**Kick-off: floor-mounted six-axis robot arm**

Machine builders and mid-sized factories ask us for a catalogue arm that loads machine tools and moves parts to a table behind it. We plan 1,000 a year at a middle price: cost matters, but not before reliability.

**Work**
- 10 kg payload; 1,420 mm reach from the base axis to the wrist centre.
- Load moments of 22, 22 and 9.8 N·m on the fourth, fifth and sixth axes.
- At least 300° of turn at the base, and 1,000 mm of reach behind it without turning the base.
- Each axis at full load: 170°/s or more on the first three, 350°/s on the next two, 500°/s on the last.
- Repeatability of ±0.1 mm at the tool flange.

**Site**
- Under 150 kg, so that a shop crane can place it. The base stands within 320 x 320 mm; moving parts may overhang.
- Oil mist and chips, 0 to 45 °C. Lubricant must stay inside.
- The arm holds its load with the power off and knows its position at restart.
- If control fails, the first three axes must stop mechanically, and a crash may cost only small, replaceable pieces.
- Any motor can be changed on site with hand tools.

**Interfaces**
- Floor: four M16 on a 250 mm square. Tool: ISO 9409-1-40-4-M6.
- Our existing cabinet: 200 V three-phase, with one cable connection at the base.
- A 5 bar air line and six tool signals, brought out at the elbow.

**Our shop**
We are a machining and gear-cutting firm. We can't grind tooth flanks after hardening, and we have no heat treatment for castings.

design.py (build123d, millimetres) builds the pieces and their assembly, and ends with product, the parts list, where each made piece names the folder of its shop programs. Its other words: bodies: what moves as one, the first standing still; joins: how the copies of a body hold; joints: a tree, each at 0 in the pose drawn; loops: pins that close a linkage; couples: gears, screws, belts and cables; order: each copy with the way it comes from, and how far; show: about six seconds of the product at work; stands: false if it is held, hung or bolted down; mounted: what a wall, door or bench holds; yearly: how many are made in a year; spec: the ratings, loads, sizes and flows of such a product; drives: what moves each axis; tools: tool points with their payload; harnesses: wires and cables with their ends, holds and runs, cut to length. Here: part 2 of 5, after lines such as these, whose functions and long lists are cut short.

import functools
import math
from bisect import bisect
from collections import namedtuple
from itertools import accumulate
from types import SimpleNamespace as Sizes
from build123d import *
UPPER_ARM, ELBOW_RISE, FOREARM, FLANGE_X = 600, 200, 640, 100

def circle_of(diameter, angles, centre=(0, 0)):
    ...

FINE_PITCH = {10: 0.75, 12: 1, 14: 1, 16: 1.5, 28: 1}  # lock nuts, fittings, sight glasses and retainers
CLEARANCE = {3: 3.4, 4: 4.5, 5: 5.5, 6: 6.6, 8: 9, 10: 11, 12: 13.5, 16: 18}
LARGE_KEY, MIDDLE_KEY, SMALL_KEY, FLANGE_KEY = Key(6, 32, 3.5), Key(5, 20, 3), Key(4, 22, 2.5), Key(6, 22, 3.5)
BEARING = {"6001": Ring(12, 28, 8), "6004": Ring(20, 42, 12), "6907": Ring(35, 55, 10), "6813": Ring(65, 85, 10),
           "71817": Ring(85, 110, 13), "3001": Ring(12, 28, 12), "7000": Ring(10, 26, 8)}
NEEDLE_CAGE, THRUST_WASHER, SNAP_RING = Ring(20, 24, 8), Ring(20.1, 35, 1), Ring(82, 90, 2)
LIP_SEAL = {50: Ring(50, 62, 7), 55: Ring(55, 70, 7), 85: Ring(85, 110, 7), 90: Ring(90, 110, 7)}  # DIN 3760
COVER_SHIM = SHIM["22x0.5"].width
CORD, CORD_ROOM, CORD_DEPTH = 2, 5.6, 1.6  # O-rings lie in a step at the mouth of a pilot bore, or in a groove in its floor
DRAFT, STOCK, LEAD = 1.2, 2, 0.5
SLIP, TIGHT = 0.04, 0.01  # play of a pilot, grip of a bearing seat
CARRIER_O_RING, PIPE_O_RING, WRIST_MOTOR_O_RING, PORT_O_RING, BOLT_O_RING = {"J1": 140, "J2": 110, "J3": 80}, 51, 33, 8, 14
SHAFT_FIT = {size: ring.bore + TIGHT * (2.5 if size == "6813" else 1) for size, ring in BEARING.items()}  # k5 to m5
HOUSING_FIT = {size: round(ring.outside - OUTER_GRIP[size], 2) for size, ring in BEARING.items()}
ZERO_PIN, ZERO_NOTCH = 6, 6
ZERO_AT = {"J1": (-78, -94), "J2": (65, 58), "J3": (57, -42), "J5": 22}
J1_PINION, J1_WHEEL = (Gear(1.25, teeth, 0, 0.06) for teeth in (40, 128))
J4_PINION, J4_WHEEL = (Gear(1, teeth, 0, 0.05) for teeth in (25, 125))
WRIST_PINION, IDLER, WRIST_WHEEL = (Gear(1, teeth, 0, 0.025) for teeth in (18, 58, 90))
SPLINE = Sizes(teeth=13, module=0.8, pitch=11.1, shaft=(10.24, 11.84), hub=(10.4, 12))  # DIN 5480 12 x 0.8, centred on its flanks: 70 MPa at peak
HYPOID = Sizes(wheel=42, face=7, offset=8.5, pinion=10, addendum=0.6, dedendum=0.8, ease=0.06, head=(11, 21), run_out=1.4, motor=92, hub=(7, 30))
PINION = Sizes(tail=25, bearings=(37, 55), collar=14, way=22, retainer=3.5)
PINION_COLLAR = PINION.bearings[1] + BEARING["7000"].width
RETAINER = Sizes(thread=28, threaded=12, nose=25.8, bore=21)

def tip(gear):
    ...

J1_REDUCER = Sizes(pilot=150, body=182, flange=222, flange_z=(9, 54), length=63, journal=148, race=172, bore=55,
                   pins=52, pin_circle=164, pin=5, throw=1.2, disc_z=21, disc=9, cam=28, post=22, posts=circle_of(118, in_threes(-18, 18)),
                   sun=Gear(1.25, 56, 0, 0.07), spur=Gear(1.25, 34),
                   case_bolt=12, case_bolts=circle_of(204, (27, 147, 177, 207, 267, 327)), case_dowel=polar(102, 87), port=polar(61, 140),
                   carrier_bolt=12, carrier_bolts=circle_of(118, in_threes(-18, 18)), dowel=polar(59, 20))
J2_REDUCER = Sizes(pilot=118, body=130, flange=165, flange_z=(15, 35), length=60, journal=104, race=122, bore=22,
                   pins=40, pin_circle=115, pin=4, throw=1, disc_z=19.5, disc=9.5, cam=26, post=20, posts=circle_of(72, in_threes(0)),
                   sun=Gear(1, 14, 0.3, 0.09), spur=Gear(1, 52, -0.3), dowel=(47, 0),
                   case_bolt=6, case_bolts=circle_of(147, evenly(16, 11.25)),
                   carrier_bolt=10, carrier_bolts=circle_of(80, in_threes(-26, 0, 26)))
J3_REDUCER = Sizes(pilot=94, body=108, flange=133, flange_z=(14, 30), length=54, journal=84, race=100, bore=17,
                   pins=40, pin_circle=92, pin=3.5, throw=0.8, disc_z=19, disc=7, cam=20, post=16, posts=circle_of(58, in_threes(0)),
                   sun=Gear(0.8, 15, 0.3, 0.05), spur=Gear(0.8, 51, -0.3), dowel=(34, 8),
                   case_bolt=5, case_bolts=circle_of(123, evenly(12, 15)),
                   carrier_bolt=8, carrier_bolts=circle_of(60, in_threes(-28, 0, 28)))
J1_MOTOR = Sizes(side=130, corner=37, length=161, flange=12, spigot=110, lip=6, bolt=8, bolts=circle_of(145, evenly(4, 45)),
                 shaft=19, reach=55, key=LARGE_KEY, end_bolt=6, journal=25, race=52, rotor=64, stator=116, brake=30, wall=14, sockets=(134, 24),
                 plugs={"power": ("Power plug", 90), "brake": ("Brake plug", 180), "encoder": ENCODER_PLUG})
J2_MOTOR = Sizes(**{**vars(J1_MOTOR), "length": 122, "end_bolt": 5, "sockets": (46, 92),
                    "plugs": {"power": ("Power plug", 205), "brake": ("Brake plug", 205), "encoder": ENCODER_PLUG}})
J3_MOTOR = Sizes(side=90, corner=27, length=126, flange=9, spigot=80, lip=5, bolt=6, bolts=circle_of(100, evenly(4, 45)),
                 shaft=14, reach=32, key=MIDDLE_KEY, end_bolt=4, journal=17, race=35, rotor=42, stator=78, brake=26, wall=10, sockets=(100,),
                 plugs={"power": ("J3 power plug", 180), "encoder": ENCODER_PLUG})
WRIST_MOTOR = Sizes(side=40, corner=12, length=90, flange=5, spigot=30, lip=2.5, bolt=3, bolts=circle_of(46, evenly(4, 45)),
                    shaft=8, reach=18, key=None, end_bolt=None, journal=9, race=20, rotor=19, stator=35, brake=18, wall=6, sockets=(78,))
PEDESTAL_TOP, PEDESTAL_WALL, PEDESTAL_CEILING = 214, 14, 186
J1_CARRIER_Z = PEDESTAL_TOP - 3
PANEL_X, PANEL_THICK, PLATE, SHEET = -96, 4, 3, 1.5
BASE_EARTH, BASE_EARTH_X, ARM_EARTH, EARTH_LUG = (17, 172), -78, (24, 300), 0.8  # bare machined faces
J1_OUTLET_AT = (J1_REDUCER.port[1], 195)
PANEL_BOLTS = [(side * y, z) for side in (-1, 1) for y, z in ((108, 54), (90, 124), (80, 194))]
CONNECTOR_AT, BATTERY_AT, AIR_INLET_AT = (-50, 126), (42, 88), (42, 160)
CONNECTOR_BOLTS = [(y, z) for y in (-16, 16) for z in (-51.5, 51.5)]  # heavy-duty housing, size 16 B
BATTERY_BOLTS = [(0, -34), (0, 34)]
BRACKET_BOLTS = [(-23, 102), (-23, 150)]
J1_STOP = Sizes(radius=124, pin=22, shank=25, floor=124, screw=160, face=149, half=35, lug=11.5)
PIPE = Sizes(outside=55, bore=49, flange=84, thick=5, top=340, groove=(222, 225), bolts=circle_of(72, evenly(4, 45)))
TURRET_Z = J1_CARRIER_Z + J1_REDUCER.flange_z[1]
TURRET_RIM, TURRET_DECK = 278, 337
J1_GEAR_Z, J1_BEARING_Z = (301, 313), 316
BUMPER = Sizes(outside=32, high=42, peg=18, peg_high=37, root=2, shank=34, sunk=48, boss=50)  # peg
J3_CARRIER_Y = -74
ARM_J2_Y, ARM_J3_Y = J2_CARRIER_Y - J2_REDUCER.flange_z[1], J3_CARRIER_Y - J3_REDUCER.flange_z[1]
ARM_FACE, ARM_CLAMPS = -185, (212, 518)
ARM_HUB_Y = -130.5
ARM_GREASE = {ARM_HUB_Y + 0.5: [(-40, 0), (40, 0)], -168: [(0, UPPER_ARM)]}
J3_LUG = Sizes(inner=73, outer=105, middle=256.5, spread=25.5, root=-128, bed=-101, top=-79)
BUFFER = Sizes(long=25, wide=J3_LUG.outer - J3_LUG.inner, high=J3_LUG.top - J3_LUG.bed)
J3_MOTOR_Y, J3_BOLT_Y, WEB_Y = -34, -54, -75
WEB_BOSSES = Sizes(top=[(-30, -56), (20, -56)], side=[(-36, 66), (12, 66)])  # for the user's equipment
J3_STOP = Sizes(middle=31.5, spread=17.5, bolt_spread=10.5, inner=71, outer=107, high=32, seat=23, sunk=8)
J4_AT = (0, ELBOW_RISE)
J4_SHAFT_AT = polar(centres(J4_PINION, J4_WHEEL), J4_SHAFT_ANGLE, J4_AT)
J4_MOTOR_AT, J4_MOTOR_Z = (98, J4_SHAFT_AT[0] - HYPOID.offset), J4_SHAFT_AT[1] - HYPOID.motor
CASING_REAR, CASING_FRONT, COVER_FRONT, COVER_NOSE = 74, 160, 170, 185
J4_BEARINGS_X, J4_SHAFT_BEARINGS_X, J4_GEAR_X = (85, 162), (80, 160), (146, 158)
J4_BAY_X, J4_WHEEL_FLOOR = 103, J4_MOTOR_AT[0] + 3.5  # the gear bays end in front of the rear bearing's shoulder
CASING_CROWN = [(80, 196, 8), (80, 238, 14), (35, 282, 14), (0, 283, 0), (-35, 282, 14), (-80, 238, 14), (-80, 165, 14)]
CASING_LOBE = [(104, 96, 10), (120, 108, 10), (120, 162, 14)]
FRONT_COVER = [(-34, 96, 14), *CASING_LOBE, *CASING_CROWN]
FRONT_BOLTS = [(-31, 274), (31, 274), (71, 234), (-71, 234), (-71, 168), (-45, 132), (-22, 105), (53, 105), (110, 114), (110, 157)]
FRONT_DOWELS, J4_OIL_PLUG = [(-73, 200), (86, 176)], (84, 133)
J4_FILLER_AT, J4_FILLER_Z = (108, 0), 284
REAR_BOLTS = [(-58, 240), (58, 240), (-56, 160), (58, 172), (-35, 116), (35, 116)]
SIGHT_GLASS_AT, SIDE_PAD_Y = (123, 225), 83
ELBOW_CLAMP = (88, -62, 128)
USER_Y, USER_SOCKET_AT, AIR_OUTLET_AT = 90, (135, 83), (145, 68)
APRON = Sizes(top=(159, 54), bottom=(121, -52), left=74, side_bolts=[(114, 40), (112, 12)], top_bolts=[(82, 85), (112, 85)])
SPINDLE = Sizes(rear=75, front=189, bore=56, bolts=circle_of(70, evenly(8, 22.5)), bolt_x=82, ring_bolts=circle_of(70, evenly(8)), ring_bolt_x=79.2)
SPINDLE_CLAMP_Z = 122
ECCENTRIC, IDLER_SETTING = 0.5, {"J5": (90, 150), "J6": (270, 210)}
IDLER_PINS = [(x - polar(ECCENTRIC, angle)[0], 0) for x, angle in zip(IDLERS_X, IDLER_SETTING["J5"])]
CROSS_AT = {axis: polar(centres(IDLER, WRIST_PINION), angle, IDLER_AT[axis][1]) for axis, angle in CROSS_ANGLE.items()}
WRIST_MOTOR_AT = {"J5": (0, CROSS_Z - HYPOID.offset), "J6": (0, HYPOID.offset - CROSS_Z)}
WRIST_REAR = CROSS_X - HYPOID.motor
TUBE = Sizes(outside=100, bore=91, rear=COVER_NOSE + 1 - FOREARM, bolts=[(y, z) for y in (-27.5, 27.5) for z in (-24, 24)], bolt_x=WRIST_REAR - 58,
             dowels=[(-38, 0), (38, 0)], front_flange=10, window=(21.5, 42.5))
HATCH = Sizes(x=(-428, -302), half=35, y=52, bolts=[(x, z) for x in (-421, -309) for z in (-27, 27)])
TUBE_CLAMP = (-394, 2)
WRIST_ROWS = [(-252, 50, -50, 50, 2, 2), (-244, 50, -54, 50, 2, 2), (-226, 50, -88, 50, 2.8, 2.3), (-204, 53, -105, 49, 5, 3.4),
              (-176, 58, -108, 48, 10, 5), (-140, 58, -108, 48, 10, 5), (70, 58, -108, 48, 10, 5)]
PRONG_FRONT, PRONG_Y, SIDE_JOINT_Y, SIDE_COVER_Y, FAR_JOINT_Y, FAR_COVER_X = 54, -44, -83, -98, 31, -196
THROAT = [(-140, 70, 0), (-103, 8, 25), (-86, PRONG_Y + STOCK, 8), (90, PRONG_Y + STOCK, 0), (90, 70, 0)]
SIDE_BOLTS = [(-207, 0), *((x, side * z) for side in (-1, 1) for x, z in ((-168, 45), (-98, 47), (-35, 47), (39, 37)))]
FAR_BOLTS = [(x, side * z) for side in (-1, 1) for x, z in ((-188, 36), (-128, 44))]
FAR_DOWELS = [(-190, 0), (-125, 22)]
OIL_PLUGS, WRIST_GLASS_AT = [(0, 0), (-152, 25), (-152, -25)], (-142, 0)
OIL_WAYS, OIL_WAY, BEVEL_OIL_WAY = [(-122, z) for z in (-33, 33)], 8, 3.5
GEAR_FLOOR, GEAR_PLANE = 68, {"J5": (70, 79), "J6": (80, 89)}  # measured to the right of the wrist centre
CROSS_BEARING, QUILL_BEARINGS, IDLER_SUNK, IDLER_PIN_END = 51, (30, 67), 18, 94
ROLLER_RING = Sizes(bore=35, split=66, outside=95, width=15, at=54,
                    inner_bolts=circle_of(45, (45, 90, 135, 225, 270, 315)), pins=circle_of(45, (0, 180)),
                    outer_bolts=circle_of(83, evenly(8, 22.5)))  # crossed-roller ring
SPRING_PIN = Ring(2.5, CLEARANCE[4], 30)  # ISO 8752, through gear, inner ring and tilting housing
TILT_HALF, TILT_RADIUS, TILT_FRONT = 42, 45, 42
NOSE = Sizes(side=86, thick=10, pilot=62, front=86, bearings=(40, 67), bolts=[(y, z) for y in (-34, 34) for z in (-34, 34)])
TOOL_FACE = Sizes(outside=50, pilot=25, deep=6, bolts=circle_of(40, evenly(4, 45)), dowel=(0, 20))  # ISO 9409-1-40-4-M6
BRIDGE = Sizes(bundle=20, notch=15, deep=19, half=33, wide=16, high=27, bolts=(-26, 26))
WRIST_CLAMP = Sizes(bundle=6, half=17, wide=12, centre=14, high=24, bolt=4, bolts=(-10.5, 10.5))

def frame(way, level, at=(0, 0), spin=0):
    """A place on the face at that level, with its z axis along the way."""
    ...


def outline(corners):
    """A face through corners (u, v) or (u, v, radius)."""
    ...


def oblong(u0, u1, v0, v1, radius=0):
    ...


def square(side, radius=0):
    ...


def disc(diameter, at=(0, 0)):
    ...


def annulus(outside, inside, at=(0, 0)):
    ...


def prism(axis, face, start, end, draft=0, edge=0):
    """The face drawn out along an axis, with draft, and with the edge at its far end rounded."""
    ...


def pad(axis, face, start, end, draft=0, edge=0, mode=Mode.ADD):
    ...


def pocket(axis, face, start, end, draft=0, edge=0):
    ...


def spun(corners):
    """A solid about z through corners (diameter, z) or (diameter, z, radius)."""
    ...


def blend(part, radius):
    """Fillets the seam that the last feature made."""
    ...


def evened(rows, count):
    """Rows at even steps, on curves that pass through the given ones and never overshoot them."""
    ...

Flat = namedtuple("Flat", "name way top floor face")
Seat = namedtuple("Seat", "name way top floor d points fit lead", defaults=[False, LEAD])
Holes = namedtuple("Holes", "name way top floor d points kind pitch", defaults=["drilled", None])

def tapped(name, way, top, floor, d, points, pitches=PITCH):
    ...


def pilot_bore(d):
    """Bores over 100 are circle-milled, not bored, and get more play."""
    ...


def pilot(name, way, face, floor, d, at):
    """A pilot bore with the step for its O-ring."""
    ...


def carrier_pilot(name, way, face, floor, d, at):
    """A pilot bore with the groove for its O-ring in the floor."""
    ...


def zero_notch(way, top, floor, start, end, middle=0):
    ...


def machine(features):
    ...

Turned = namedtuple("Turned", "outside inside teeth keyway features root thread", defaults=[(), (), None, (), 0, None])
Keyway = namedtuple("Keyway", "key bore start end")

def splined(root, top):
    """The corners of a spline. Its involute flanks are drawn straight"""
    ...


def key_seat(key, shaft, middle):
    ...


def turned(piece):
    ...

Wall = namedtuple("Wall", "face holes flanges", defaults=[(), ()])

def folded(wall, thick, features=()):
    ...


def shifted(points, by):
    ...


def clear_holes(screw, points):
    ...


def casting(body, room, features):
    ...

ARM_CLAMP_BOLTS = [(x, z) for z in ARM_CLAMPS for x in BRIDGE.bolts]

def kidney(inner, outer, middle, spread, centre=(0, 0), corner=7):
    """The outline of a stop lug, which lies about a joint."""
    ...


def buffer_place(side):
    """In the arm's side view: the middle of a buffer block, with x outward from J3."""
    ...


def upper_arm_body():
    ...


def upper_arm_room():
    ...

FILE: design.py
ARM_CUTS = [
    *(cut for name, reducer, face, at in (("J2", J2_REDUCER, ARM_J2_Y, (0, 0)), ("J3", J3_REDUCER, ARM_J3_Y, (0, UPPER_ARM))) for cut in (
        Seat(f"{name} case face", "+Y", face + 4, face, reducer.flange + 8, [at]),
        *pilot(f"{name} case", "+Y", face, face + reducer.flange_z[1] - reducer.length - 1, reducer.body, at),
        tapped(f"{name} case", "+Y", face, face - 3 * reducer.case_bolt, reducer.case_bolt, shifted(reducer.case_bolts, at)))),
    Seat("J3 zero pin seat", "+Y", ARM_J3_Y + 4, ARM_J3_Y, 14, shifted([ZERO_AT["J3"]], (0, UPPER_ARM))),
    Holes("J3 zero pin", "+Y", ARM_J3_Y, ARM_J3_Y - 9, ZERO_PIN, shifted([ZERO_AT["J3"]], (0, UPPER_ARM)), "reamed"),
    *(Flat("buffer bed", "+Y", J3_LUG.top, J3_LUG.bed, buffer_place(side) * Pos(0, side * 5) * oblong(-25, 25, -BUFFER.long / 2 - 5, BUFFER.long / 2 + 5, 7))
      for side in (-1, 1)),
    Seat("edge scallops", "-Y", -134, -108, 30, [(side * 72, 60) for side in (-1, 1)]),
    Seat("hub face", "-Y", -135.5, ARM_HUB_Y, 140, [(0, 0)]),
    Holes("J2 zero pin", "-Y", -108, -67, ZERO_PIN, [ZERO_AT["J2"]], "reamed"),
    Flat("cable bed", "-Y", ARM_FACE - STOCK - 0.2, ARM_FACE, oblong(-45, 45, 150, 580, 42)),
    tapped("clamps", "-Y", ARM_FACE, ARM_FACE + 11, 5, ARM_CLAMP_BOLTS),
    tapped("earth screw", "-Y", ARM_FACE, ARM_FACE + 10, 4, [ARM_EARTH]),
    *(cut for level, points in ARM_GREASE.items() for cut in (
        Seat("grease plug seats", "-Y", level - 5, level, 28, points),
        tapped("grease plugs", "-Y", level, level + 13, 8, points))),
]


def make_upper_arm():
    return casting(upper_arm_body(), upper_arm_room(), ARM_CUTS)


# ================================================================ elbow
@functools.cache
def elbow_casing_body():
    rear, front, under = CASING_REAR - STOCK, CASING_FRONT + STOCK, J4_MOTOR_Z - STOCK
    with BuildPart() as part:
        pad("X", outline([(-60, under, 0), (92, under, 3), (92, 184, 10), *CASING_CROWN, (-60, 145, 8)]), front, rear)
        pad("X", outline([(60, 95, 0), *CASING_LOBE, (70, 204, 0)]), front, 116, edge=6)
        pad("X", outline([(-92, under, 0), (-40, under, 0), (-40, 156, 0), (-92, 150, 14)]), front, 128)  # hood over the harness
        web = [(-47, 20, 0), (-47, 76, 6), (36, 76, 20), (66, 90, 8), (124, 90, 0), (124, 14, 12), (58, -50, 14), (0, -50, 0)]
        pad("Y", outline(web), J3_MOTOR_Y - 2, WEB_Y - STOCK, DRAFT)
        # Haunches lead the gearbox into the web: over it, under it and behind it. The peak torques of J1 and J3 give 40 MPa here, 55 in a fillet.
        pad("Y", outline([(56, 80, 0), (56, 84, 0), (rear - 0.5, 91.5, 8), (rear + 0.5, 97.5, 0), (rear + 0.5, 80, 0)]), J3_MOTOR_Y - 2, -60)
        pad("X", outline([(-40, 8, 0), (-36.5, 8, 0), (-32, under - 6, 28), (10, under + 0.5, 0), (-40, under + 0.5, 0)]), rear, 117)
        pad("Z", outline([(31, -40, 0), (rear + 0.5, -40, 0), (rear + 0.5, -4, 0), (rear - 4, -32, 24), (31, -36.5, 0)]), under, 75)
        pad("Y", disc(124), J3_MOTOR_Y + STOCK, J3_CARRIER_Y - 4 - STOCK, DRAFT)
        pad("Z", [disc(20, at) for at in WEB_BOSSES.top], 60, 82, DRAFT)
        pad("Y", [Pos(at) * square(17, 4) for at in WEB_BOSSES.side], J3_MOTOR_Y - 6, J3_MOTOR_Y + STOCK, DRAFT)
        for side in (-1, 1):
            pad("Y", oblong(80, 136, 275, 292.5, 3), 0, side * 26, DRAFT)
            pad("Y", oblong(81, 103, 166, 234, 6), side * 60, side * (SIDE_PAD_Y + STOCK), DRAFT)
        pad("Y", disc(36, SIGHT_GLASS_AT), 60, SIDE_PAD_Y + STOCK, DRAFT)
        pad("Y", oblong(78, 98, 84, 166, 3), -40, ELBOW_CLAMP[1] - STOCK, DRAFT)
    return part.part


def j4_bays():
    return disc(tip(J4_WHEEL) + 6, J4_AT), disc(HYPOID.wheel + 10, J4_SHAFT_AT), disc(38, J4_OIL_PLUG)


@functools.cache
def elbow_casing_room():
    front = CASING_FRONT + 12
    with BuildPart() as part:
        for bay, floor in zip(j4_bays(), (J4_BAY_X, J4_BAY_X, 124)):
            pad("X", bay, front, floor, edge=3)
        pad("X", disc(142, J4_AT), 142, 110, edge=3)  # oil room
        pad("X", disc(94, J4_AT), front, CASING_REAR - 12)
        pad("X", outline([(-86, 44, 0), (83, 44, 0), (83, 94, 4), (-52, 94, 8), (-52, 144, 4), (-86, 144, 8)]), 125, 155, edge=3)  # cable way
    return part.part


def pinion_bore(name, way, flange, points):
    """The seats of a wrist motor and of the hypoid pinion that it turns."""
    def level(depth):
        return flange + depth

    shoulder, pitch, thread = PINION_COLLAR + COVER_SHIM, FINE_PITCH[RETAINER.thread], PINION.retainer + RETAINER.threaded + 2.5
    return [Seat(f"{name} motor pilot", way, flange, level(3), WRIST_MOTOR.spigot, points, True),
            *(Flat(f"{name} motor O-ring", way, flange, level(CORD_DEPTH), annulus(WRIST_MOTOR_O_RING + CORD_ROOM, WRIST_MOTOR_O_RING, at)) for at in points),
            Holes(f"{name} retainer", way, level(3), level(thread), RETAINER.thread, points, "threaded", pitch),
            Seat(f"{name} pinion bearings", way, level(thread + 2 * pitch), level(shoulder), HOUSING_FIT["7000"], points, True, LEAD / 2),
            Seat(f"{name} pinion way", way, level(shoulder), level(HYPOID.motor - HYPOID.head[0] + 1), PINION.way, points),
            tapped(f"{name} motor", way, flange, level(9), 3, [p for at in points for p in shifted(WRIST_MOTOR.bolts, at)])]


def bearing_seat(name, way, mouth, floor, bearing, points):
    """A blind bearing seat, relieved under the inner ring."""
    ring = BEARING[bearing]
    return [Seat(f"{name} bearing", way, mouth, floor, HOUSING_FIT[bearing], points, True),
            Seat(f"{name} relief", way, floor, floor + math.copysign(1, floor - mouth), ring.outside - 6, points)]


def j3_stop_outline(middle=0, play=0):
    return kidney(J3_STOP.inner - play, J3_STOP.outer + play, middle, J3_STOP.spread + math.degrees(play / J3_STOP.outer), corner=4.5 + play)


def j3_stop_bolts(middle=0):
    return circle_of(J3_STOP.inner + J3_STOP.outer, (middle - J3_STOP.bolt_spread, middle + J3_STOP.bolt_spread))


def spindle_seat(way, face, shoulder, end):
    """The seal and one bearing of the J4 pair go in from outside, onto a shoulder."""
    seal = face + math.copysign(8, shoulder - face)
    return [Seat("spindle seal", way, face, seal, pilot_bore(LIP_SEAL[85].outside), [J4_AT], True),
            Seat("spindle bearing", way, face, shoulder, HOUSING_FIT["71817"], [J4_AT], True), Seat("spindle way", way, shoulder, end, 102, [J4_AT])]


ELBOW_CUTS = [
    Flat("front face", "+X", CASING_FRONT + STOCK + 1, CASING_FRONT, oblong(-125, 150, 25, 310, 42)),
    Seat("hypoid wheel", "+X", J4_BAY_X + STOCK, J4_WHEEL_FLOOR, HYPOID.wheel + 3, [J4_SHAFT_AT]),
    Seat("way to the bearing", "+X", J4_WHEEL_FLOOR, J4_SHAFT_BEARINGS_X[0] + 8, BEARING["6001"].outside + 2, [J4_SHAFT_AT]),
    *bearing_seat("pinion shaft", "+X", J4_SHAFT_BEARINGS_X[0] + 8, J4_SHAFT_BEARINGS_X[0], "6001", [J4_SHAFT_AT]),
    tapped("front cover", "+X", CASING_FRONT, CASING_FRONT - 14, 5, FRONT_BOLTS),
    Holes("front cover dowels", "+X", CASING_FRONT, CASING_FRONT - 7, 4, FRONT_DOWELS, "reamed"),
    Flat("rear face", "-X", CASING_REAR - STOCK, CASING_REAR, oblong(-100, 110, 98, 305, 11)),
    *spindle_seat("-X", CASING_REAR, J4_BEARINGS_X[0] + 13, 104),
    tapped("rear cover", "-X", CASING_REAR, CASING_REAR + 10, 4, REAR_BOLTS),
    tapped("spindle clamp", "-X", CASING_REAR, CASING_REAR + 9, 4, [(y, SPINDLE_CLAMP_Z) for y in WRIST_CLAMP.bolts]),
    Seat("J3 grease plug seat", "-X", -63, -60, 18, [(-47, 0)]),
    tapped("J3 grease plug", "-X", -60, -47, 8, [(-47, 0)]),
    Holes("J3 grease way", "-X", -60, -35, 6, [(-47, 0)]),
    Flat("underside", "-Z", J4_MOTOR_Z - STOCK, J4_MOTOR_Z, oblong(60, 176, 10, 106, 11)),
    *pinion_bore("J4", "-Z", J4_MOTOR_Z, [J4_MOTOR_AT]),
    tapped("apron", "-Z", J4_MOTOR_Z, J4_MOTOR_Z + 9, 4, APRON.top_bolts),
    Seat("J3 motor face", "+Y", J3_MOTOR_Y + STOCK, J3_MOTOR_Y, 126, [(0, 0)]),
    *pilot("J3 motor", "+Y", J3_MOTOR_Y, J3_MOTOR_Y - 6, J3_MOTOR.spigot, (0, 0)),
    Seat("J3 bolt heads", "+Y", J3_MOTOR_Y - 6, J3_BOLT_Y, 76, [(0, 0)]),
    tapped("J3 motor", "+Y", J3_MOTOR_Y, J3_MOTOR_Y - 14, 6, J3_MOTOR.bolts),
    Seat("side bosses", "+Y", J3_MOTOR_Y + STOCK, J3_MOTOR_Y, 26, WEB_BOSSES.side),
    tapped("side bosses", "+Y", J3_MOTOR_Y, J3_MOTOR_Y - 10, 6, WEB_BOSSES.side),
    Flat("left pad", "+Y", SIDE_PAD_Y + STOCK, SIDE_PAD_Y, oblong(70, 146, 200, 250, 11)),
    tapped("sight glass", "+Y", SIDE_PAD_Y, SIDE_PAD_Y - 30, 16, [SIGHT_GLASS_AT], FINE_PITCH),
    tapped("left pad", "+Y", SIDE_PAD_Y, SIDE_PAD_Y - 10, 6, [(92, 224)]),
    Flat("user panel", "+Y", USER_Y + STOCK, USER_Y, oblong(122, 158, 45, 94, 7)),
    tapped("user socket", "+Y", USER_Y, USER_Y - 11, 12, [USER_SOCKET_AT], FINE_PITCH),
    tapped("air outlet", "+Y", USER_Y, USER_Y - 11, 14, [AIR_OUTLET_AT], FINE_PITCH),
    Seat("J3 carrier face", "-Y", J3_CARRIER_Y - 4 - STOCK, J3_CARRIER_Y - 4, 128, [(0, 0)]),
    *carrier_pilot("J3", "-Y", J3_CARRIER_Y - 4, J3_CARRIER_Y, J3_REDUCER.pilot, (0, 0)),
    Seat("J3 input gear way", "-Y", J3_CARRIER_Y, J3_BOLT_Y + 1, 30, [(0, 0)]),
    Holes("J3 carrier bolts", "-Y", J3_CARRIER_Y, J3_BOLT_Y + 1, CLEARANCE[8], J3_REDUCER.carrier_bolts),
    Flat("stop face", "-Y", WEB_Y - STOCK, WEB_Y, outline([(71, -6, 9), (127, -6, 9), (127, 100, 9), (40, 100, 9), (46.5, 50, 9)])),
    Flat("stop socket", "-Y", WEB_Y, WEB_Y + J3_STOP.sunk, j3_stop_outline(J3_STOP.middle, 0.1)),
    tapped("stop", "-Y", WEB_Y + J3_STOP.sunk, WEB_Y + J3_STOP.sunk + 20, 8, j3_stop_bolts(J3_STOP.middle)),
    Holes("J3 carrier dowel", "-Y", J3_CARRIER_Y, J3_CARRIER_Y + 7, 4, [J3_REDUCER.dowel], "reamed"),
    Holes("J3 zero pin", "-Y", WEB_Y - STOCK - 1, J3_MOTOR_Y, ZERO_PIN, [ZERO_AT["J3"]], "reamed"),
    tapped("apron", "-Y", WEB_Y, WEB_Y + 9, 4, APRON.side_bolts),
    Flat("right pad", "-Y", -SIDE_PAD_Y - STOCK, -SIDE_PAD_Y, oblong(76, 108, 160, 240, 11)),
    tapped("right pad", "-Y", -SIDE_PAD_Y, 10 - SIDE_PAD_Y, 6, [(92, 176), (92, 224)]),
    Flat("clamp seat", "-Y", -80, ELBOW_CLAMP[1], oblong(64, 106, 92, 163, 7)),
    tapped("clamp", "-Y", ELBOW_CLAMP[1], ELBOW_CLAMP[1] + 11, 5, [(ELBOW_CLAMP[0], ELBOW_CLAMP[2] + z) for z in BRIDGE.bolts]),
    Flat("top pad", "+Z", 292.5, 290, oblong(70, 146, -36, 36, 11)),
    tapped("top pad", "+Z", 290, 280, 6, [(x, y) for x in (90, 126) for y in (-16, 16)]),
    Seat("filler seat", "+Z", 290, J4_FILLER_Z, 18, [J4_FILLER_AT]),
    tapped("filler", "+Z", J4_FILLER_Z, J4_FILLER_Z - 20, 8, [J4_FILLER_AT]),
]


def make_elbow_casing():
    return casting(elbow_casing_body(), elbow_casing_room(), ELBOW_CUTS)


@functools.cache
def front_cover_body():
    with BuildPart() as part:
        pad("X", outline(FRONT_COVER), CASING_FRONT - STOCK, COVER_FRONT, 2, 3)
        add(frame("+X", 0, J4_AT) * spun([(0, COVER_FRONT - 1), (146, COVER_FRONT - 1), (124, COVER_NOSE + STOCK, 3), (0, COVER_NOSE + STOCK)]))
        blend(part, 3)
        pad("X", disc(42, J4_SHAFT_AT), COVER_FRONT - 1, 176, 8, 3)
        pocket("X", disc(96, J4_AT), COVER_NOSE + 3, CASING_FRONT - 3, 2)
    return part.part


FRONT_COVER_CUTS = [
    Flat("joint face", "-X", CASING_FRONT - STOCK, CASING_FRONT, oblong(-110, 150, 65, 310, 42)),
    *bearing_seat("pinion shaft", "-X", CASING_FRONT, J4_SHAFT_BEARINGS_X[1] + 8 + COVER_SHIM, "6001", [J4_SHAFT_AT]),
    Holes("dowels", "-X", CASING_FRONT, CASING_FRONT + 5.5, 4, FRONT_DOWELS, "reamed"),
    Holes("bolts", "-X", CASING_FRONT, COVER_FRONT + 1, CLEARANCE[5], FRONT_BOLTS),
    tapped("oil plug", "-X", CASING_FRONT, COVER_FRONT + 3, 8, [J4_OIL_PLUG]),
    Seat("nose", "+X", COVER_NOSE + STOCK, COVER_NOSE, 140, [J4_AT]),
    *spindle_seat("+X", COVER_NOSE, J4_BEARINGS_X[1], CASING_FRONT - 0.5),
    zero_notch("+X", COVER_NOSE, COVER_NOSE - 3, 57, 70, ELBOW_RISE),
    Seat("bolt heads", "+X", COVER_FRONT + 2, COVER_FRONT - 4, 10, FRONT_BOLTS),
    Seat("oil plug seat", "+X", COVER_FRONT + 1, COVER_FRONT - 1, 18, [J4_OIL_PLUG]),
]


def make_front_cover():
    return casting(front_cover_body(), None, FRONT_COVER_CUTS)


REAR_COVER_WALL, REAR_DOME_X, REAR_NOTCH = 3, 36, Sizes(half=13, end=48, draft=3)
REAR_PLATE = [(-43, 99, 6), (50, 99, 8), (77, 150, 12), (77, 236, 14), (34, 279, 14), (-34, 279, 14), (-77, 236, 14), (-77, 172, 14), (-46, 136, 8)]


def rear_cover_outline(wall):
    return outline([(-26 + wall, 104 + wall, 12 - wall), (26 - wall, 104 + wall, 12 - wall), (50 - wall, 250 - wall, 38 - wall), (-50 + wall, 250 - wall, 38 - wall)])


def rear_cover_dome(wall=0):
    return prism("X", rear_cover_outline(wall), CASING_REAR, REAR_DOME_X + wall, 4, 8 - wall)


@functools.cache
def rear_cover_body():
    with BuildPart() as part:
        pad("X", outline(REAR_PLATE), CASING_REAR, CASING_REAR - REAR_COVER_WALL, 3)
        add(rear_cover_dome())
        blend(part, 2)
    return part.part


def make_rear_cover():
    with BuildPart() as part:
        add(rear_cover_body())
        add(rear_cover_dome(REAR_COVER_WALL), mode=Mode.SUBTRACT)
        pocket("X", oblong(-REAR_NOTCH.half, REAR_NOTCH.half, 90, 115), CASING_REAR + 1, REAR_NOTCH.end, REAR_NOTCH.draft)  # seat of the grommet
        pocket("X", clear_holes(4, REAR_BOLTS), CASING_REAR + 1, CASING_REAR - 4)
    return part.part


# ================================================================ forearm
@functools.cache
def forearm_tube_body():
    with BuildPart() as part:
        pad("X", disc(TUBE.outside), TUBE.rear - STOCK, WRIST_REAR + STOCK)
        pad("Y", oblong(HATCH.x[0] - 2, HATCH.x[1] + 2, -HATCH.half - 2, HATCH.half + 2, 9), 20, HATCH.y + STOCK, 2)
        blend(part, 3)
    return part.part


def motor_window(radius, inset=0):
    y, z = (half - inset for half in TUBE.window)
    return oblong(-y, y, -z, z, radius)


def hatch_opening():
    return oblong(HATCH.x[0] + 12, HATCH.x[1] - 14, -29, 29, 8)


@functools.cache
def forearm_tube_room():
    rear, front = TUBE.rear + 22, WRIST_REAR - TUBE.front_flange
    with BuildPart() as part:
        add(frame("+X", 0) * spun([(0, TUBE.rear - 12), (SPINDLE.bore, TUBE.rear - 12), (SPINDLE.bore, rear, 3), (TUBE.bore, rear, 3), (TUBE.bore, front, 3), (0, front)]))
        pocket("Y", oblong(TUBE_CLAMP[0] - 6, TUBE_CLAMP[0] + 6, -17, 17, 3), -50, TUBE_CLAMP[1] + STOCK)
        pocket("X", [Pos(y, z) * Rot(0, 0, math.degrees(math.atan2(z, y))) * oblong(-7, 20, -7, 7, 6.5) for y, z in TUBE.bolts], TUBE.bolt_x - STOCK, front)  # screw ribs
        pad("X", motor_window(5, STOCK), front - 1, WRIST_REAR + 12)
        pad("Y", hatch_opening(), 20, HATCH.y + 12)
    return part.part


TUBE_CUTS = [
    Seat("rear face", "-X", TUBE.rear - STOCK - 1, TUBE.rear, 112, [(0, 0)]),
    Seat("spindle pilot", "-X", TUBE.rear, SPINDLE.front - FOREARM, BEARING["71817"].bore + SLIP, [(0, 0)], True),
    tapped("spindle", "-X", SPINDLE.front - FOREARM, SPINDLE.front - FOREARM + 15, 6, SPINDLE.bolts),
    Holes("ways to the wrist bolts", "-X", SPINDLE.front - FOREARM, TUBE.rear + 26, 11.5, TUBE.bolts),
    Holes("wrist bolt heads", "-X", TUBE.bolt_x - STOCK - 1, TUBE.bolt_x, 11.25, TUBE.bolts, "flat"),
    Seat("front face", "+X", WRIST_REAR + STOCK, WRIST_REAR, 112, [(0, 0)]),
    Flat("motor window", "+X", WRIST_REAR, WRIST_REAR - TUBE.front_flange - 4, motor_window(6.5)),
    Flat("flanks of the ribs", "+X", WRIST_REAR - TUBE.front_flange - 4, TUBE.bolt_x - STOCK - 1, motor_window(11)),
    Holes("wrist bolts", "+X", WRIST_REAR, TUBE.bolt_x - 1, CLEARANCE[6], TUBE.bolts),
    Holes("dowels", "+X", WRIST_REAR, WRIST_REAR - 5.5, 4, TUBE.dowels, "reamed"),
    Flat("hatch face", "+Y", HATCH.y + STOCK, HATCH.y, oblong(HATCH.x[0] - 40, HATCH.x[1] + 40, -45, 45, 42)),
    tapped("hatch", "+Y", HATCH.y, HATCH.y - 10, 4, HATCH.bolts),
    zero_notch("+Y", TUBE.outside / 2, TUBE.outside / 2 - 2.5, TUBE.rear - 6, TUBE.rear + 10),
    Flat("clamp seat", "+Y", TUBE_CLAMP[1] + STOCK, TUBE_CLAMP[1], oblong(TUBE_CLAMP[0] - 10, TUBE_CLAMP[0] + 10, -24, 24, 9)),
    tapped("clamp", "+Y", TUBE_CLAMP[1], TUBE_CLAMP[1] - 8, 4, [(TUBE_CLAMP[0], z) for z in WRIST_CLAMP.bolts]),
]


def make_forearm_tube():
    return casting(forearm_tube_body(), forearm_tube_room(), TUBE_CUTS)


def wrist_section(x, high, right, left, right_power, left_power):
    """Two half ovals that lean in from the parting at y = 0; power 2 is an ellipse, 7 nearly square."""
    edges, count = [], 24
    for wide, power in ((right, right_power), (left, left_power)):
        lean = abs(wide) * math.tan(math.radians(DRAFT)) * min(power - 2, 1)
        turns = [k * math.pi / 400 for k in range(401)]
        rise = [math.sin(t) ** (2 / power) if 0 < k < 400 else 0 for k, t in enumerate(turns)]
        fine = [Vector(x, wide * r, (high - lean * r) * math.copysign(abs(math.cos(t)) ** (2 / power), math.cos(t))) for t, r in zip(turns, rise)]
        run = [0, *accumulate((b - a).length for a, b in zip(fine, fine[1:]))]
        spots = [(bisect(run, s := run[-1] * k / count) - 1, s) for k in range(1, count)]
        points = [fine[0], *(fine[i] + (fine[i + 1] - fine[i]) * ((s - run[i]) / (run[i + 1] - run[i])) for i, s in spots), fine[-1]]
        ways = [Vector(0, way * wide, -lean).normalized() * (run[-1] / count) for way in (1, -1)]
        edges.append(Edge.make_spline(points, ways, parameters=list(range(count + 1)), scale=False))
    return Wire(edges)


@functools.cache
def wrist_skin():
    """The wrist gearbox with both of its covers."""
    with BuildPart() as part:
        add(Solid.make_loft([wrist_section(*row) for row in evened(WRIST_ROWS, 47)]))
        pocket("Z", outline(THROAT), -70, 70)
        pad("Y", oblong(-300, PRONG_FRONT + 3, -62, 62, 30), 60, -110, DRAFT, mode=Mode.INTERSECT)
    return part.part


def hypoid_bay():
    return oblong(-181, -132, -52, 52, 22)


def gear_bay(inset=0):
    return oblong(-171 + inset, -20, -41 + inset, 41 - inset, 12)


@functools.cache
def wrist_housing_body():
    with BuildPart() as part:
        add(wrist_skin())
        pocket("Y", oblong(-300, 90, -70, 70), SIDE_JOINT_Y - STOCK, -120)
        pocket("Y", oblong(FAR_COVER_X + 1, 0, -70, 70), 60, FAR_JOINT_Y + STOCK, 2)
        pocket("Y", gear_bay(STOCK), SIDE_JOINT_Y - 3, -GEAR_FLOOR - STOCK, 2, 2)
        pocket("Y", disc(ROLLER_RING.outside - 2 * STOCK), SIDE_JOINT_Y - 3, -ROLLER_RING.at - STOCK, 2, 2)
    return part.part


@functools.cache
def wrist_housing_room():
    with BuildPart() as part:
        pad("Y", hypoid_bay(), FAR_JOINT_Y + 12, -46, edge=4)
        pad("X", oblong(-63, -21, -35, 35, 12), -178, -224, edge=4)
        pad("X", oblong(-74, -40, -31, 31, 10), -179, -212, edge=4)
        pocket("Y", disc(14, SIDE_BOLTS[0]), SIDE_JOINT_Y, SIDE_JOINT_Y + 16)  # screw boss
        pad("X", oblong(-43, 12, -42, 42, 10), -150, -113, edge=4)
    return part.part

WRIST_CUTS = [
    Flat("side joint", "-Y", SIDE_JOINT_Y - STOCK, SIDE_JOINT_Y, oblong(-265, 95, -75, 75, 42)),
    Flat("gear bay", "-Y", SIDE_JOINT_Y, -GEAR_FLOOR, gear_bay()),
    Seat("J5 gear bay", "-Y", SIDE_JOINT_Y, -GEAR_FLOOR, ROLLER_RING.outside + 2, [(0, 0)]),
    Seat("roller ring", "-Y", -GEAR_FLOOR, -ROLLER_RING.at, ROLLER_RING.outside, [(0, 0)], True),
    Seat("J5 seal", "-Y", -ROLLER_RING.at, PRONG_Y + STOCK + 1, LIP_SEAL[55].outside, [(0, 0)], True),
    Seat("cross shaft ways", "-Y", -GEAR_FLOOR, -45, 22, list(CROSS_AT.values())),
    Holes("oil ways", "-Y", -GEAR_FLOOR, -40, OIL_WAY, OIL_WAYS),
    Holes("idler pins", "-Y", -GEAR_FLOOR, IDLER_SUNK - GEAR_FLOOR, 12, IDLER_PINS, "reamed"),
    tapped("roller ring", "-Y", -ROLLER_RING.at, PRONG_Y + STOCK + 1.5, 4, ROLLER_RING.outer_bolts),
    tapped("side cover", "-Y", SIDE_JOINT_Y, SIDE_JOINT_Y + 11, 4, SIDE_BOLTS),
    Flat("far joint", "+Y", 50, FAR_JOINT_Y, oblong(FAR_COVER_X, -95, -70, 70, 11)),
    Seat("cross shaft bearings", "+Y", -46, -CROSS_BEARING - 12, HOUSING_FIT["3001"], list(CROSS_AT.values()), True),
    Flat("inner face", "+Y", PRONG_Y + STOCK + 1, PRONG_Y, oblong(-80, 72, -70, 70, 11)),
    zero_notch("+Y", PRONG_Y, PRONG_Y - 2, 46, 62, ZERO_AT["J5"]),
    tapped("far cover", "+Y", FAR_JOINT_Y, FAR_JOINT_Y - 11, 4, FAR_BOLTS),
    Holes("far cover dowels", "+Y", FAR_JOINT_Y, FAR_JOINT_Y - 7, 4, FAR_DOWELS, "reamed"),
    Seat("rear face", "-X", WRIST_REAR - 5, WRIST_REAR, 120, [(0, 0)]),
    *pinion_bore("wrist", "-X", WRIST_REAR, list(WRIST_MOTOR_AT.values())),
    tapped("forearm", "-X", WRIST_REAR, WRIST_REAR + 15, 6, TUBE.bolts),
    Holes("forearm dowels", "-X", WRIST_REAR, WRIST_REAR + 7, 4, TUBE.dowels, "reamed"),
]


def make_wrist_housing():
    return casting(wrist_housing_body(), wrist_housing_room(), WRIST_CUTS)


@functools.cache
def side_cover_body():
    with BuildPart() as part:
        add(wrist_skin())
        pad("Y", oblong(-300, 90, -70, 70), SIDE_JOINT_Y + STOCK, SIDE_COVER_Y - 1.5, mode=Mode.INTERSECT)
    return part.part


SIDE_COVER_WALL, IDLER_ROOF = 7.5, GEAR_PLANE["J6"][1] + THRUST_WASHER.width + 0.1
SIDE_COVER_CUTS = [
    Flat("joint face", "+Y", SIDE_JOINT_Y + STOCK, SIDE_JOINT_Y, oblong(-265, 95, -75, 75, 42)),
    Flat("gear bay", "+Y", SIDE_JOINT_Y, -IDLER_ROOF, gear_bay()),
    Seat("idler pins", "+Y", -IDLER_ROOF, -IDLER_PIN_END - 0.2, 12, IDLER_PINS, True),
    Seat("J6 gear bay", "+Y", SIDE_JOINT_Y, SIDE_COVER_Y + SIDE_COVER_WALL, ROLLER_RING.outside + 2, [(0, 0)]),
    Flat("outer face", "-Y", SIDE_COVER_Y - 1.5, SIDE_COVER_Y, oblong(-255, 95, -70, 70, 42)),
    Seat("bolt heads", "-Y", SIDE_COVER_Y, SIDE_COVER_Y + 4, 8, SIDE_BOLTS),
    Holes("bolts", "-Y", SIDE_COVER_Y + 4, SIDE_JOINT_Y + 0.5, CLEARANCE[4], SIDE_BOLTS),
    tapped("oil plugs", "-Y", SIDE_COVER_Y, SIDE_COVER_Y + 10, 5, OIL_PLUGS),
]


def make_side_cover():
    return casting(side_cover_body(), None, SIDE_COVER_CUTS)


@functools.cache
def far_cover_body():
    with BuildPart() as part:
        add(wrist_skin())
        pad("Y", oblong(FAR_COVER_X + 0.5, 0, -70, 70), FAR_JOINT_Y - STOCK, 60, 2, mode=Mode.INTERSECT)
    return part.part


FAR_COVER_CUTS = [
    Flat("joint face", "-Y", FAR_JOINT_Y - STOCK, FAR_JOINT_Y, oblong(-225, -80, -85, 85, 42)),
    *bearing_seat("cross shaft", "-Y", FAR_JOINT_Y, FAR_JOINT_Y + 8 + COVER_SHIM, "6001", list(CROSS_AT.values())),
    Holes("dowels", "-Y", FAR_JOINT_Y, FAR_JOINT_Y + 5.5, 4, FAR_DOWELS, "reamed"),
    Seat("bolt heads", "+Y", 49, FAR_JOINT_Y + 8, 8, FAR_BOLTS),
    Holes("bolts", "+Y", FAR_JOINT_Y + 8, FAR_JOINT_Y - 0.5, CLEARANCE[4], FAR_BOLTS),
    Seat("sight glass seat", "+Y", 49, 45, 25, [WRIST_GLASS_AT]),
    tapped("sight glass", "+Y", 45, FAR_JOINT_Y - 4, 16, [WRIST_GLASS_AT], FINE_PITCH),
]


def make_far_cover():
    return casting(far_cover_body(), None, FAR_COVER_CUTS)


@functools.cache
def tilting_housing_body():
    front = TILT_FRONT + STOCK + 1
    barrel = outline([(front, -TILT_RADIUS, 0), (front, TILT_RADIUS, 0), (-TILT_RADIUS, TILT_RADIUS, TILT_RADIUS), (-TILT_RADIUS, -TILT_RADIUS, TILT_RADIUS)])
    with BuildPart() as part:
        for side in (-1, 1):
            pad("Y", barrel, 0, side * TILT_HALF, DRAFT)
        fillet([e for e in part.edges() if abs(e.center().Y) > TILT_HALF - 0.1 and e.center().X < TILT_FRONT], 5)
        pad("Y", disc(LIP_SEAL[55].bore + 2 * STOCK), -30, -ROLLER_RING.at - STOCK, DRAFT)
    return part.part


@functools.cache
def tilting_housing_room():
    return frame("+X", 0) * spun([(0, -30), (68, -30, 22), (68, 30, 5), (56, 34), (56, TILT_FRONT + 14), (0, TILT_FRONT + 14)])


TILT_CUTS = [
    Flat("front face", "+X", TILT_FRONT + STOCK + 1, TILT_FRONT, square(130, 42)),
    *pilot("nose", "+X", TILT_FRONT, TILT_FRONT - 5, NOSE.pilot, (0, 0)),
    tapped("nose", "+X", TILT_FRONT, TILT_FRONT - 13, 5, NOSE.bolts),
    Seat("hub face", "-Y", -ROLLER_RING.at - STOCK, -ROLLER_RING.at, 66, [(0, 0)]),
    Flat("seal track", "-Y", -ROLLER_RING.at, -TILT_HALF, annulus(90, LIP_SEAL[55].bore)),
    Seat("quill", "-Y", -ROLLER_RING.at, -24, ROLLER_RING.bore, [(0, 0)], True),
    tapped("J5 gear", "-Y", -ROLLER_RING.at, 11.5 - ROLLER_RING.at, 4, ROLLER_RING.inner_bolts),
    Holes("spring pins", "-Y", -ROLLER_RING.at, 11.5 - ROLLER_RING.at, SPRING_PIN.outside, ROLLER_RING.pins),
    Holes("oil ways", "-Y", -ROLLER_RING.at, -26, BEVEL_OIL_WAY, ROLLER_RING.pins),
]


def make_tilting_housing():
    return casting(tilting_housing_body(), tilting_housing_room(), TILT_CUTS)


# ================================================================ turned pieces: z is the level along their axis
CABLE_PIPE = Turned([(PIPE.flange, J1_CARRIER_Z - PIPE.thick, J1_CARRIER_Z), (PIPE.outside - SLIP, J1_CARRIER_Z, PIPE.groove[0]),
                     (PIPE.outside - 2 * CORD_DEPTH, *PIPE.groove), (PIPE.outside - SLIP, PIPE.groove[1], PIPE.top)],
                    [(PIPE.bore, J1_CARRIER_Z - PIPE.thick, PIPE.top)],
                    features=[Holes("bolts", "-Z", J1_CARRIER_Z - PIPE.thick, J1_CARRIER_Z + 1, CLEARANCE[4], PIPE.bolts)])


def make_cable_pipe():
    return turned(CABLE_PIPE)


J1_LOWER_BEARING_Z = J1_CARRIER_Z + J1_REDUCER.length - 12
J1_SUN_Z = (J1_LOWER_BEARING_Z + 11, J1_LOWER_BEARING_Z + 23)
WHEEL_SEAT, SHRINK = 66, 0.08  # the wheel is shrunk on after hobbing; it holds about 330 N m against 45 at peak
# The lower bearing is shut in under the reducer's crank gears, where nothing can back a press. So the journal slides in (h5), while the teeth
# find their mesh. That bearing takes about 1% of its load rating at peak torque.
LOWER_JOURNAL = BEARING["6813"].bore - TIGHT
CENTRE_GEAR = Turned([(LOWER_JOURNAL, J1_LOWER_BEARING_Z, J1_SUN_Z[0]), (tip(J1_REDUCER.sun), *J1_SUN_Z),
                      (66, J1_SUN_Z[1], J1_GEAR_Z[0] - 4), (70, J1_GEAR_Z[0] - 4, J1_GEAR_Z[0]), (WHEEL_SEAT + SHRINK, J1_GEAR_Z[0], J1_BEARING_Z),
                      (SHAFT_FIT["6813"], J1_BEARING_Z, J1_BEARING_Z + 10)],
                     [(57, J1_LOWER_BEARING_Z, J1_BEARING_Z + 10)], [(J1_REDUCER.sun, *J1_SUN_Z)])
CENTRE_WHEEL = Turned([(tip(J1_WHEEL), *J1_GEAR_Z), (71, J1_GEAR_Z[1], J1_BEARING_Z)], [(WHEEL_SEAT, J1_GEAR_Z[0], J1_BEARING_Z)], [(J1_WHEEL, *J1_GEAR_Z)])


def make_centre_gear():
    return turned(CENTRE_GEAR)


def make_centre_wheel():
    return turned(CENTRE_WHEEL)


J1_MOTOR_PINION = Turned([(32, 7, 44), (tip(J1_PINION), 44, 58)], [(J1_MOTOR.shaft, 7, 58)], [(J1_PINION, 44, 58)],
                         Keyway(LARGE_KEY, J1_MOTOR.shaft, 7, 58))


def make_j1_pinion():
    return turned(J1_MOTOR_PINION)


J2_INPUT = Turned([(32, 7, 63), (19, 63, 112), (12, 112, 127), (tip(J2_REDUCER.sun), 127, 137)], [(J2_MOTOR.shaft, 7, 57), (CLEARANCE[5], 57, 137)],
                  [(J2_REDUCER.sun, 127, 137)], Keyway(LARGE_KEY, J2_MOTOR.shaft, 7, 52), [Holes("chip way", "+X", 16, 7, 8, [(0, 52)])])


def make_j2_input_gear():
    return turned(J2_INPUT)


J3_INPUT = Turned([(25, 6, 38), (14.5, 38, 82), (10, 82, 94), (tip(J3_REDUCER.sun), 94, 104)], [(J3_MOTOR.shaft, 6, 34), (CLEARANCE[4], 34, 104)],
                  [(J3_REDUCER.sun, 94, 104)], Keyway(MIDDLE_KEY, J3_MOTOR.shaft, 6, 30), [Holes("chip way", "+X", 12.5, 5, 6.5, [(0, 30)])])


def make_j3_input_gear():
    return turned(J3_INPUT)


# Two angular-contact bearings stand back to back. The snap ring goes in first, with play; then eight screws draw the preload ring home
# on the spindle's end, on flange sealant. Its rim pushes the rear inner ring forward, and the shim under that rim sets 1 kN of preload.
# As the casing warms, what it gains in length makes up for what it gains in diameter.
J4_GROOVE = (J4_BEARINGS_X[1] + 13, J4_BEARINGS_X[1] + 13 + SNAP_RING.width)
J4_JOURNAL, J4_SHIM_X = SHAFT_FIT["71817"], J4_BEARINGS_X[0] - COVER_SHIM
J4_SPINDLE = Turned([(J4_JOURNAL, SPINDLE.bolt_x, 100), (83, 100, J4_GEAR_X[0]),
                     (tip(J4_WHEEL), *J4_GEAR_X), (88, J4_GEAR_X[1], J4_BEARINGS_X[1] - 1), (J4_JOURNAL, J4_BEARINGS_X[1] - 1, J4_GROOVE[0]),
                     (SNAP_RING.bore, *J4_GROOVE), (J4_JOURNAL, J4_GROOVE[1], SPINDLE.front)],
                    [(SPINDLE.bore, SPINDLE.bolt_x, SPINDLE.front)], [(J4_WHEEL, *J4_GEAR_X)], None,
                    [tapped("preload ring", "-Z", SPINDLE.bolt_x, SPINDLE.bolt_x + 9, 4, SPINDLE.ring_bolts),
                     Holes("bolts, rear half", "-Z", SPINDLE.bolt_x, 134, CLEARANCE[6], SPINDLE.bolts),
                     Holes("bolts, front half", "+Z", SPINDLE.front, 132, CLEARANCE[6], SPINDLE.bolts)])
PRELOAD_RING = Turned([(LIP_SEAL[90].bore, SPINDLE.rear, J4_SHIM_X)], [(SPINDLE.bore, SPINDLE.rear, SPINDLE.bolt_x), (J4_JOURNAL + SLIP, SPINDLE.bolt_x, J4_SHIM_X)],
                      features=[Holes("ways to the forearm bolts", "-Z", SPINDLE.rear, SPINDLE.bolt_x + 0.5, 11, SPINDLE.bolts),
                                Seat("bolt heads", "-Z", SPINDLE.rear, SPINDLE.ring_bolt_x, 8, SPINDLE.ring_bolts),
                                Holes("bolts", "-Z", SPINDLE.ring_bolt_x, SPINDLE.bolt_x + 0.5, CLEARANCE[4], SPINDLE.ring_bolts)])


def make_j4_spindle():
    return turned(J4_SPINDLE)


def make_preload_ring():
    return turned(PRELOAD_RING)


J4_WHEEL_BACK, HYPOID_KEY = J4_MOTOR_AT[0] + HYPOID.hub[1], sum(HYPOID.hub) / 2
J4_PINION_X = (J4_GEAR_X[0] - 1, J4_GEAR_X[1] + 1)
J4_SHAFT = Turned([(SHAFT_FIT["6001"], J4_SHAFT_BEARINGS_X[0], J4_WHEEL_BACK), (16, J4_WHEEL_BACK, J4_PINION_X[0]), (tip(J4_PINION), *J4_PINION_X),
                   (16, J4_PINION_X[1], J4_SHAFT_BEARINGS_X[1]), (SHAFT_FIT["6001"], J4_SHAFT_BEARINGS_X[1], J4_SHAFT_BEARINGS_X[1] + 8)],
                  teeth=[(J4_PINION, *J4_PINION_X)], features=[key_seat(SMALL_KEY, 12, J4_MOTOR_AT[0] + HYPOID_KEY)])


def make_j4_pinion_shaft():
    return turned(J4_SHAFT)


def cross_shaft(axis):
    teeth = (GEAR_PLANE[axis][0] - 0.5, GEAR_PLANE[axis][1] + 0.5)
    return Turned([(SHAFT_FIT["6001"], -FAR_JOINT_Y - 8, CROSS_BEARING + 12), (15, CROSS_BEARING + 12, teeth[0]), (tip(WRIST_PINION), *teeth)],
                  teeth=[(WRIST_PINION, *teeth)], features=[key_seat(SMALL_KEY, 12, -HYPOID_KEY)])


def make_j5_cross_shaft():
    return turned(cross_shaft("J5"))


def make_j6_cross_shaft():
    return turned(cross_shaft("J6"))


IDLER_FACE = (0.05, 8.95)
IDLER_GEAR = Turned([(tip(IDLER), *IDLER_FACE)], [(NEEDLE_CAGE.outside, *IDLER_FACE)], [(IDLER, *IDLER_FACE)])  # its bore is the needles' race


def make_idler():
    return turned(IDLER_GEAR)


IDLER_BUSH = Turned([(NEEDLE_CAGE.bore, 0, 11)], features=[Holes("bore", "+Z", 11, -0.5, 12, [(-ECCENTRIC, 0)]),
                                                          Holes("pin spanner", "+Z", 11, 8, 2, circle_of(15.6, (-45, 45)))])


def make_idler_bush():
    return turned(IDLER_BUSH)


IDLER_PIN = Turned([(12.03, GEAR_FLOOR - IDLER_SUNK, GEAR_FLOOR), (11.98, GEAR_FLOOR, IDLER_PIN_END)])  # pressed into the housing and borne by the cover


def make_idler_pin():
    return turned(IDLER_PIN)


QUILL_END, J5_BOLT_LEVEL = ROLLER_RING.at + ROLLER_RING.width, GEAR_PLANE["J5"][1] - 4.5
J5_GEAR = Turned([(ROLLER_RING.bore - SLIP, QUILL_BEARINGS[0], QUILL_END), (58, QUILL_END, GEAR_PLANE["J5"][0]), (tip(WRIST_WHEEL), *GEAR_PLANE["J5"])],
                 [(HOUSING_FIT["3001"], QUILL_BEARINGS[0], QUILL_BEARINGS[0] + 12), (22, QUILL_BEARINGS[0] + 12, QUILL_BEARINGS[1]),
                  (HOUSING_FIT["6001"], QUILL_BEARINGS[1], GEAR_PLANE["J5"][1])],
                 [(WRIST_WHEEL, *GEAR_PLANE["J5"])], None,
                 [Seat("bolt heads", "+Z", GEAR_PLANE["J5"][1], J5_BOLT_LEVEL, 8, ROLLER_RING.inner_bolts + ROLLER_RING.pins),
                  Holes("bolts", "+Z", J5_BOLT_LEVEL, QUILL_END - 1, CLEARANCE[4], ROLLER_RING.inner_bolts + ROLLER_RING.pins)])


def make_j5_gear():
    return turned(J5_GEAR)


BEVEL_ENDS = (16, GEAR_PLANE["J6"][1] - 3)
J6_HUB = QUILL_BEARINGS[1] + 8
J6_GEAR = Turned([(17, J6_HUB, J6_HUB + 1), (24, J6_HUB + 1, GEAR_PLANE["J6"][0]), (tip(WRIST_WHEEL), *GEAR_PLANE["J6"])],
                 [(10, J6_HUB, BEVEL_ENDS[1]), (17, BEVEL_ENDS[1], GEAR_PLANE["J6"][1])], [(WRIST_WHEEL, *GEAR_PLANE["J6"])])


def make_j6_gear():
    # The spline is sized again after the quench; the shop has no hard broach, and grinds its bore
    with BuildPart() as part:
        add(turned(J6_GEAR))
        pocket("Z", outline(splined(*SPLINE.hub)), J6_HUB, BEVEL_ENDS[1])
    return part.part


NOSE_NECK, NOSE_SEAL = TILT_FRONT + NOSE.thick, NOSE.front - LIP_SEAL[50].width
WRIST_NOSE = Turned([(NOSE.pilot - SLIP, TILT_FRONT - 4, TILT_FRONT), (112, TILT_FRONT, NOSE_NECK), (81, NOSE_NECK, 70), (86, 70, NOSE.front)],
                    [(HOUSING_FIT["6004"], TILT_FRONT - 4, NOSE.bearings[0] + 12), (36, NOSE.bearings[0] + 12, 58), (49, 58, NOSE.bearings[1]),
                     (HOUSING_FIT["6907"], NOSE.bearings[1], NOSE_SEAL), (62, NOSE_SEAL, NOSE.front)],
                    features=[Flat("square flange", "-Z", TILT_FRONT, NOSE_NECK + 0.5, Face(square(130, 30).outer_wire(), [square(NOSE.side, 8).outer_wire()])),
                              Holes("bolts", "-Z", TILT_FRONT, NOSE_NECK + 0.5, CLEARANCE[5], NOSE.bolts),
                              zero_notch("-Z", TILT_FRONT, NOSE_NECK + 0.5, -NOSE.side / 2 - 6, 3 - NOSE.side / 2, ZERO_AT["J5"])])


def make_wrist_nose():
    return turned(WRIST_NOSE)


WHEEL_END, WHEEL_KEY, WHEEL_BORE = 13, 26, 19
TOOL_FLANGE = Turned([(WHEEL_BORE, WHEEL_END + 0.5, NOSE.bearings[0] - 1.5), (SHAFT_FIT["6004"], NOSE.bearings[0] - 1.5, 54), (28, 54, NOSE.bearings[1]),
                      (SHAFT_FIT["6907"], NOSE.bearings[1], NOSE.bearings[1] + 10), (41, NOSE.bearings[1] + 10, NOSE_SEAL - 1),
                      (TOOL_FACE.outside, NOSE_SEAL - 1, FLANGE_X)],
                     [(0, WHEEL_END + 0.5, FLANGE_X - TOOL_FACE.deep), (TOOL_FACE.pilot, FLANGE_X - TOOL_FACE.deep, FLANGE_X)],
                     features=[key_seat(FLANGE_KEY, WHEEL_BORE, WHEEL_KEY), tapped("end screw", "-Z", WHEEL_END, WHEEL_END + 13, 6, [(0, 0)]),
                               tapped("tool", "+Z", FLANGE_X, FLANGE_X - 10, 6, TOOL_FACE.bolts),
                               Holes("tool dowel", "+Z", FLANGE_X, FLANGE_X - 7, 6, [TOOL_FACE.dowel], "reamed")])


def make_tool_flange():
    return turned(TOOL_FLANGE)


def sleeve(outside, bore, length):
    return Turned([(outside, 0, length)], [(bore, 0, length)])


# A hypoid pinion runs in its own pair of angular-contact bearings, back to back: 10,000 h at 22 N m on the joint and 2000 rpm.
# Its nut draws the inner rings onto a sleeve, which is faced 0.01 shorter than the spacer between the outer rings, for preload.
# A retainer, screwed into the housing, clamps the outer rings on the shim that sets the mounting distance; the motor stays 1 clear of it.
PINION_GAP, RETAINER_LENGTH = PINION.bearings[1] - PINION.bearings[0] - BEARING["7000"].width, PINION.bearings[0] - PINION.retainer
PINION_SPACER, PINION_SLEEVE = sleeve(BEARING["7000"].outside - 0.1, RETAINER.bore, PINION_GAP), sleeve(PINION.collar, BEARING["7000"].bore + 0.1, PINION_GAP)
PINION_RETAINER = Turned([(RETAINER.thread, 0, RETAINER.threaded), (RETAINER.nose, RETAINER.threaded, RETAINER_LENGTH)], [(RETAINER.bore, 0, RETAINER_LENGTH)],
                         features=[Flat("spanner slots", "-Z", 0, 2.5, oblong(-18, 18, -2, 2, 1.95))], thread=RETAINER.thread)
# These sleeves are faced to set the hypoid wheels and the quill's preload.
SHORT_SLEEVE = sleeve(16, 12.1, J4_MOTOR_AT[0] + HYPOID.hub[0] - J4_SHAFT_BEARINGS_X[0] - 8)
LONG_SLEEVE, QUILL_SLEEVE = sleeve(16, 12.1, CROSS_BEARING + HYPOID.hub[0]), sleeve(16, 12.1, QUILL_BEARINGS[1] - QUILL_BEARINGS[0] - 12)
STOP_PIN = Turned([(J1_STOP.shank - SLIP, J1_STOP.floor, PEDESTAL_TOP), (J1_STOP.pin, PEDESTAL_TOP, TURRET_Z - 5), (18, TURRET_Z - 5, TURRET_RIM - 2.5)], root=0.8,
                  features=[tapped("screw", "+X", J1_STOP.shank / 2, 0, 6, [(0, J1_STOP.screw)])])
BUMPER_PEG = Turned([(BUMPER.shank + 0.05, -BUMPER.sunk, 0), (BUMPER.peg, 0, BUMPER.peg_high)], root=BUMPER.root,
                    features=[tapped("end screw", "+Z", BUMPER.peg_high, BUMPER.peg_high - 12, 6, [(0, 0)])])


def make_pinion_spacer():
    return turned(PINION_SPACER)


def make_pinion_sleeve():
    return turned(PINION_SLEEVE)


def make_pinion_retainer():
    return turned(PINION_RETAINER)


def make_short_sleeve():
    return turned(SHORT_SLEEVE)


def make_long_sleeve():
    return turned(LONG_SLEEVE)


def make_stop_pin():
    return turned(STOP_PIN)


def make_quill_sleeve():
    return turned(QUILL_SLEEVE)


def make_bumper_peg():
    return turned(BUMPER_PEG)


J3_STOP_CUTS = [Seat("bolt heads", "+Z", J3_STOP.high, J3_STOP.seat, 15, j3_stop_bolts()), Holes("bolts", "+Z", J3_STOP.seat, -0.5, CLEARANCE[8], j3_stop_bolts())]


def make_j3_stop():
    with BuildPart() as part:
        pad("Z", j3_stop_outline(), 0, J3_STOP.high)
        machine(J3_STOP_CUTS)
    return part.part


BRIDGE_CUTS = [Flat("notch", "-Y", -BRIDGE.wide / 2, BRIDGE.wide / 2 + 0.5, oblong(-BRIDGE.notch / 2, BRIDGE.notch / 2, -BRIDGE.deep, BRIDGE.deep, BRIDGE.notch / 2)),
               Holes("bolts", "+Z", BRIDGE.high, -0.5, CLEARANCE[5], [(x, 0) for x in BRIDGE.bolts])]


def make_cable_bridge():
    with BuildPart() as part:
        pad("Z", oblong(-BRIDGE.half, BRIDGE.half, -BRIDGE.wide / 2, BRIDGE.wide / 2), 0, BRIDGE.high)
        machine(BRIDGE_CUTS)
    return part.part


# ================================================================ sheet metal
PANEL = Wall(outline([(-110, 29, 8), (110, 29, 8), (117, 58, 8), (98, 130, 20), (86, 206, 8), (-86, 206, 8), (-98, 130, 20), (-117, 58, 8)]),
             [*clear_holes(5, PANEL_BOLTS + BRACKET_BOLTS), Pos(CONNECTOR_AT) * oblong(-17.5, 17.5, -43, 43, 2),
              Pos(BATTERY_AT) * square(56.5, 8), disc(14.5, AIR_INLET_AT), disc(15, J1_OUTLET_AT)])
PANEL_CUTS = [tapped("connector and battery case", "+Z", PANEL_THICK, -2, 4, shifted(CONNECTOR_BOLTS, CONNECTOR_AT) + shifted(BATTERY_BOLTS, BATTERY_AT))]


def make_connector_panel():
    return folded(PANEL, PANEL_THICK, PANEL_CUTS)
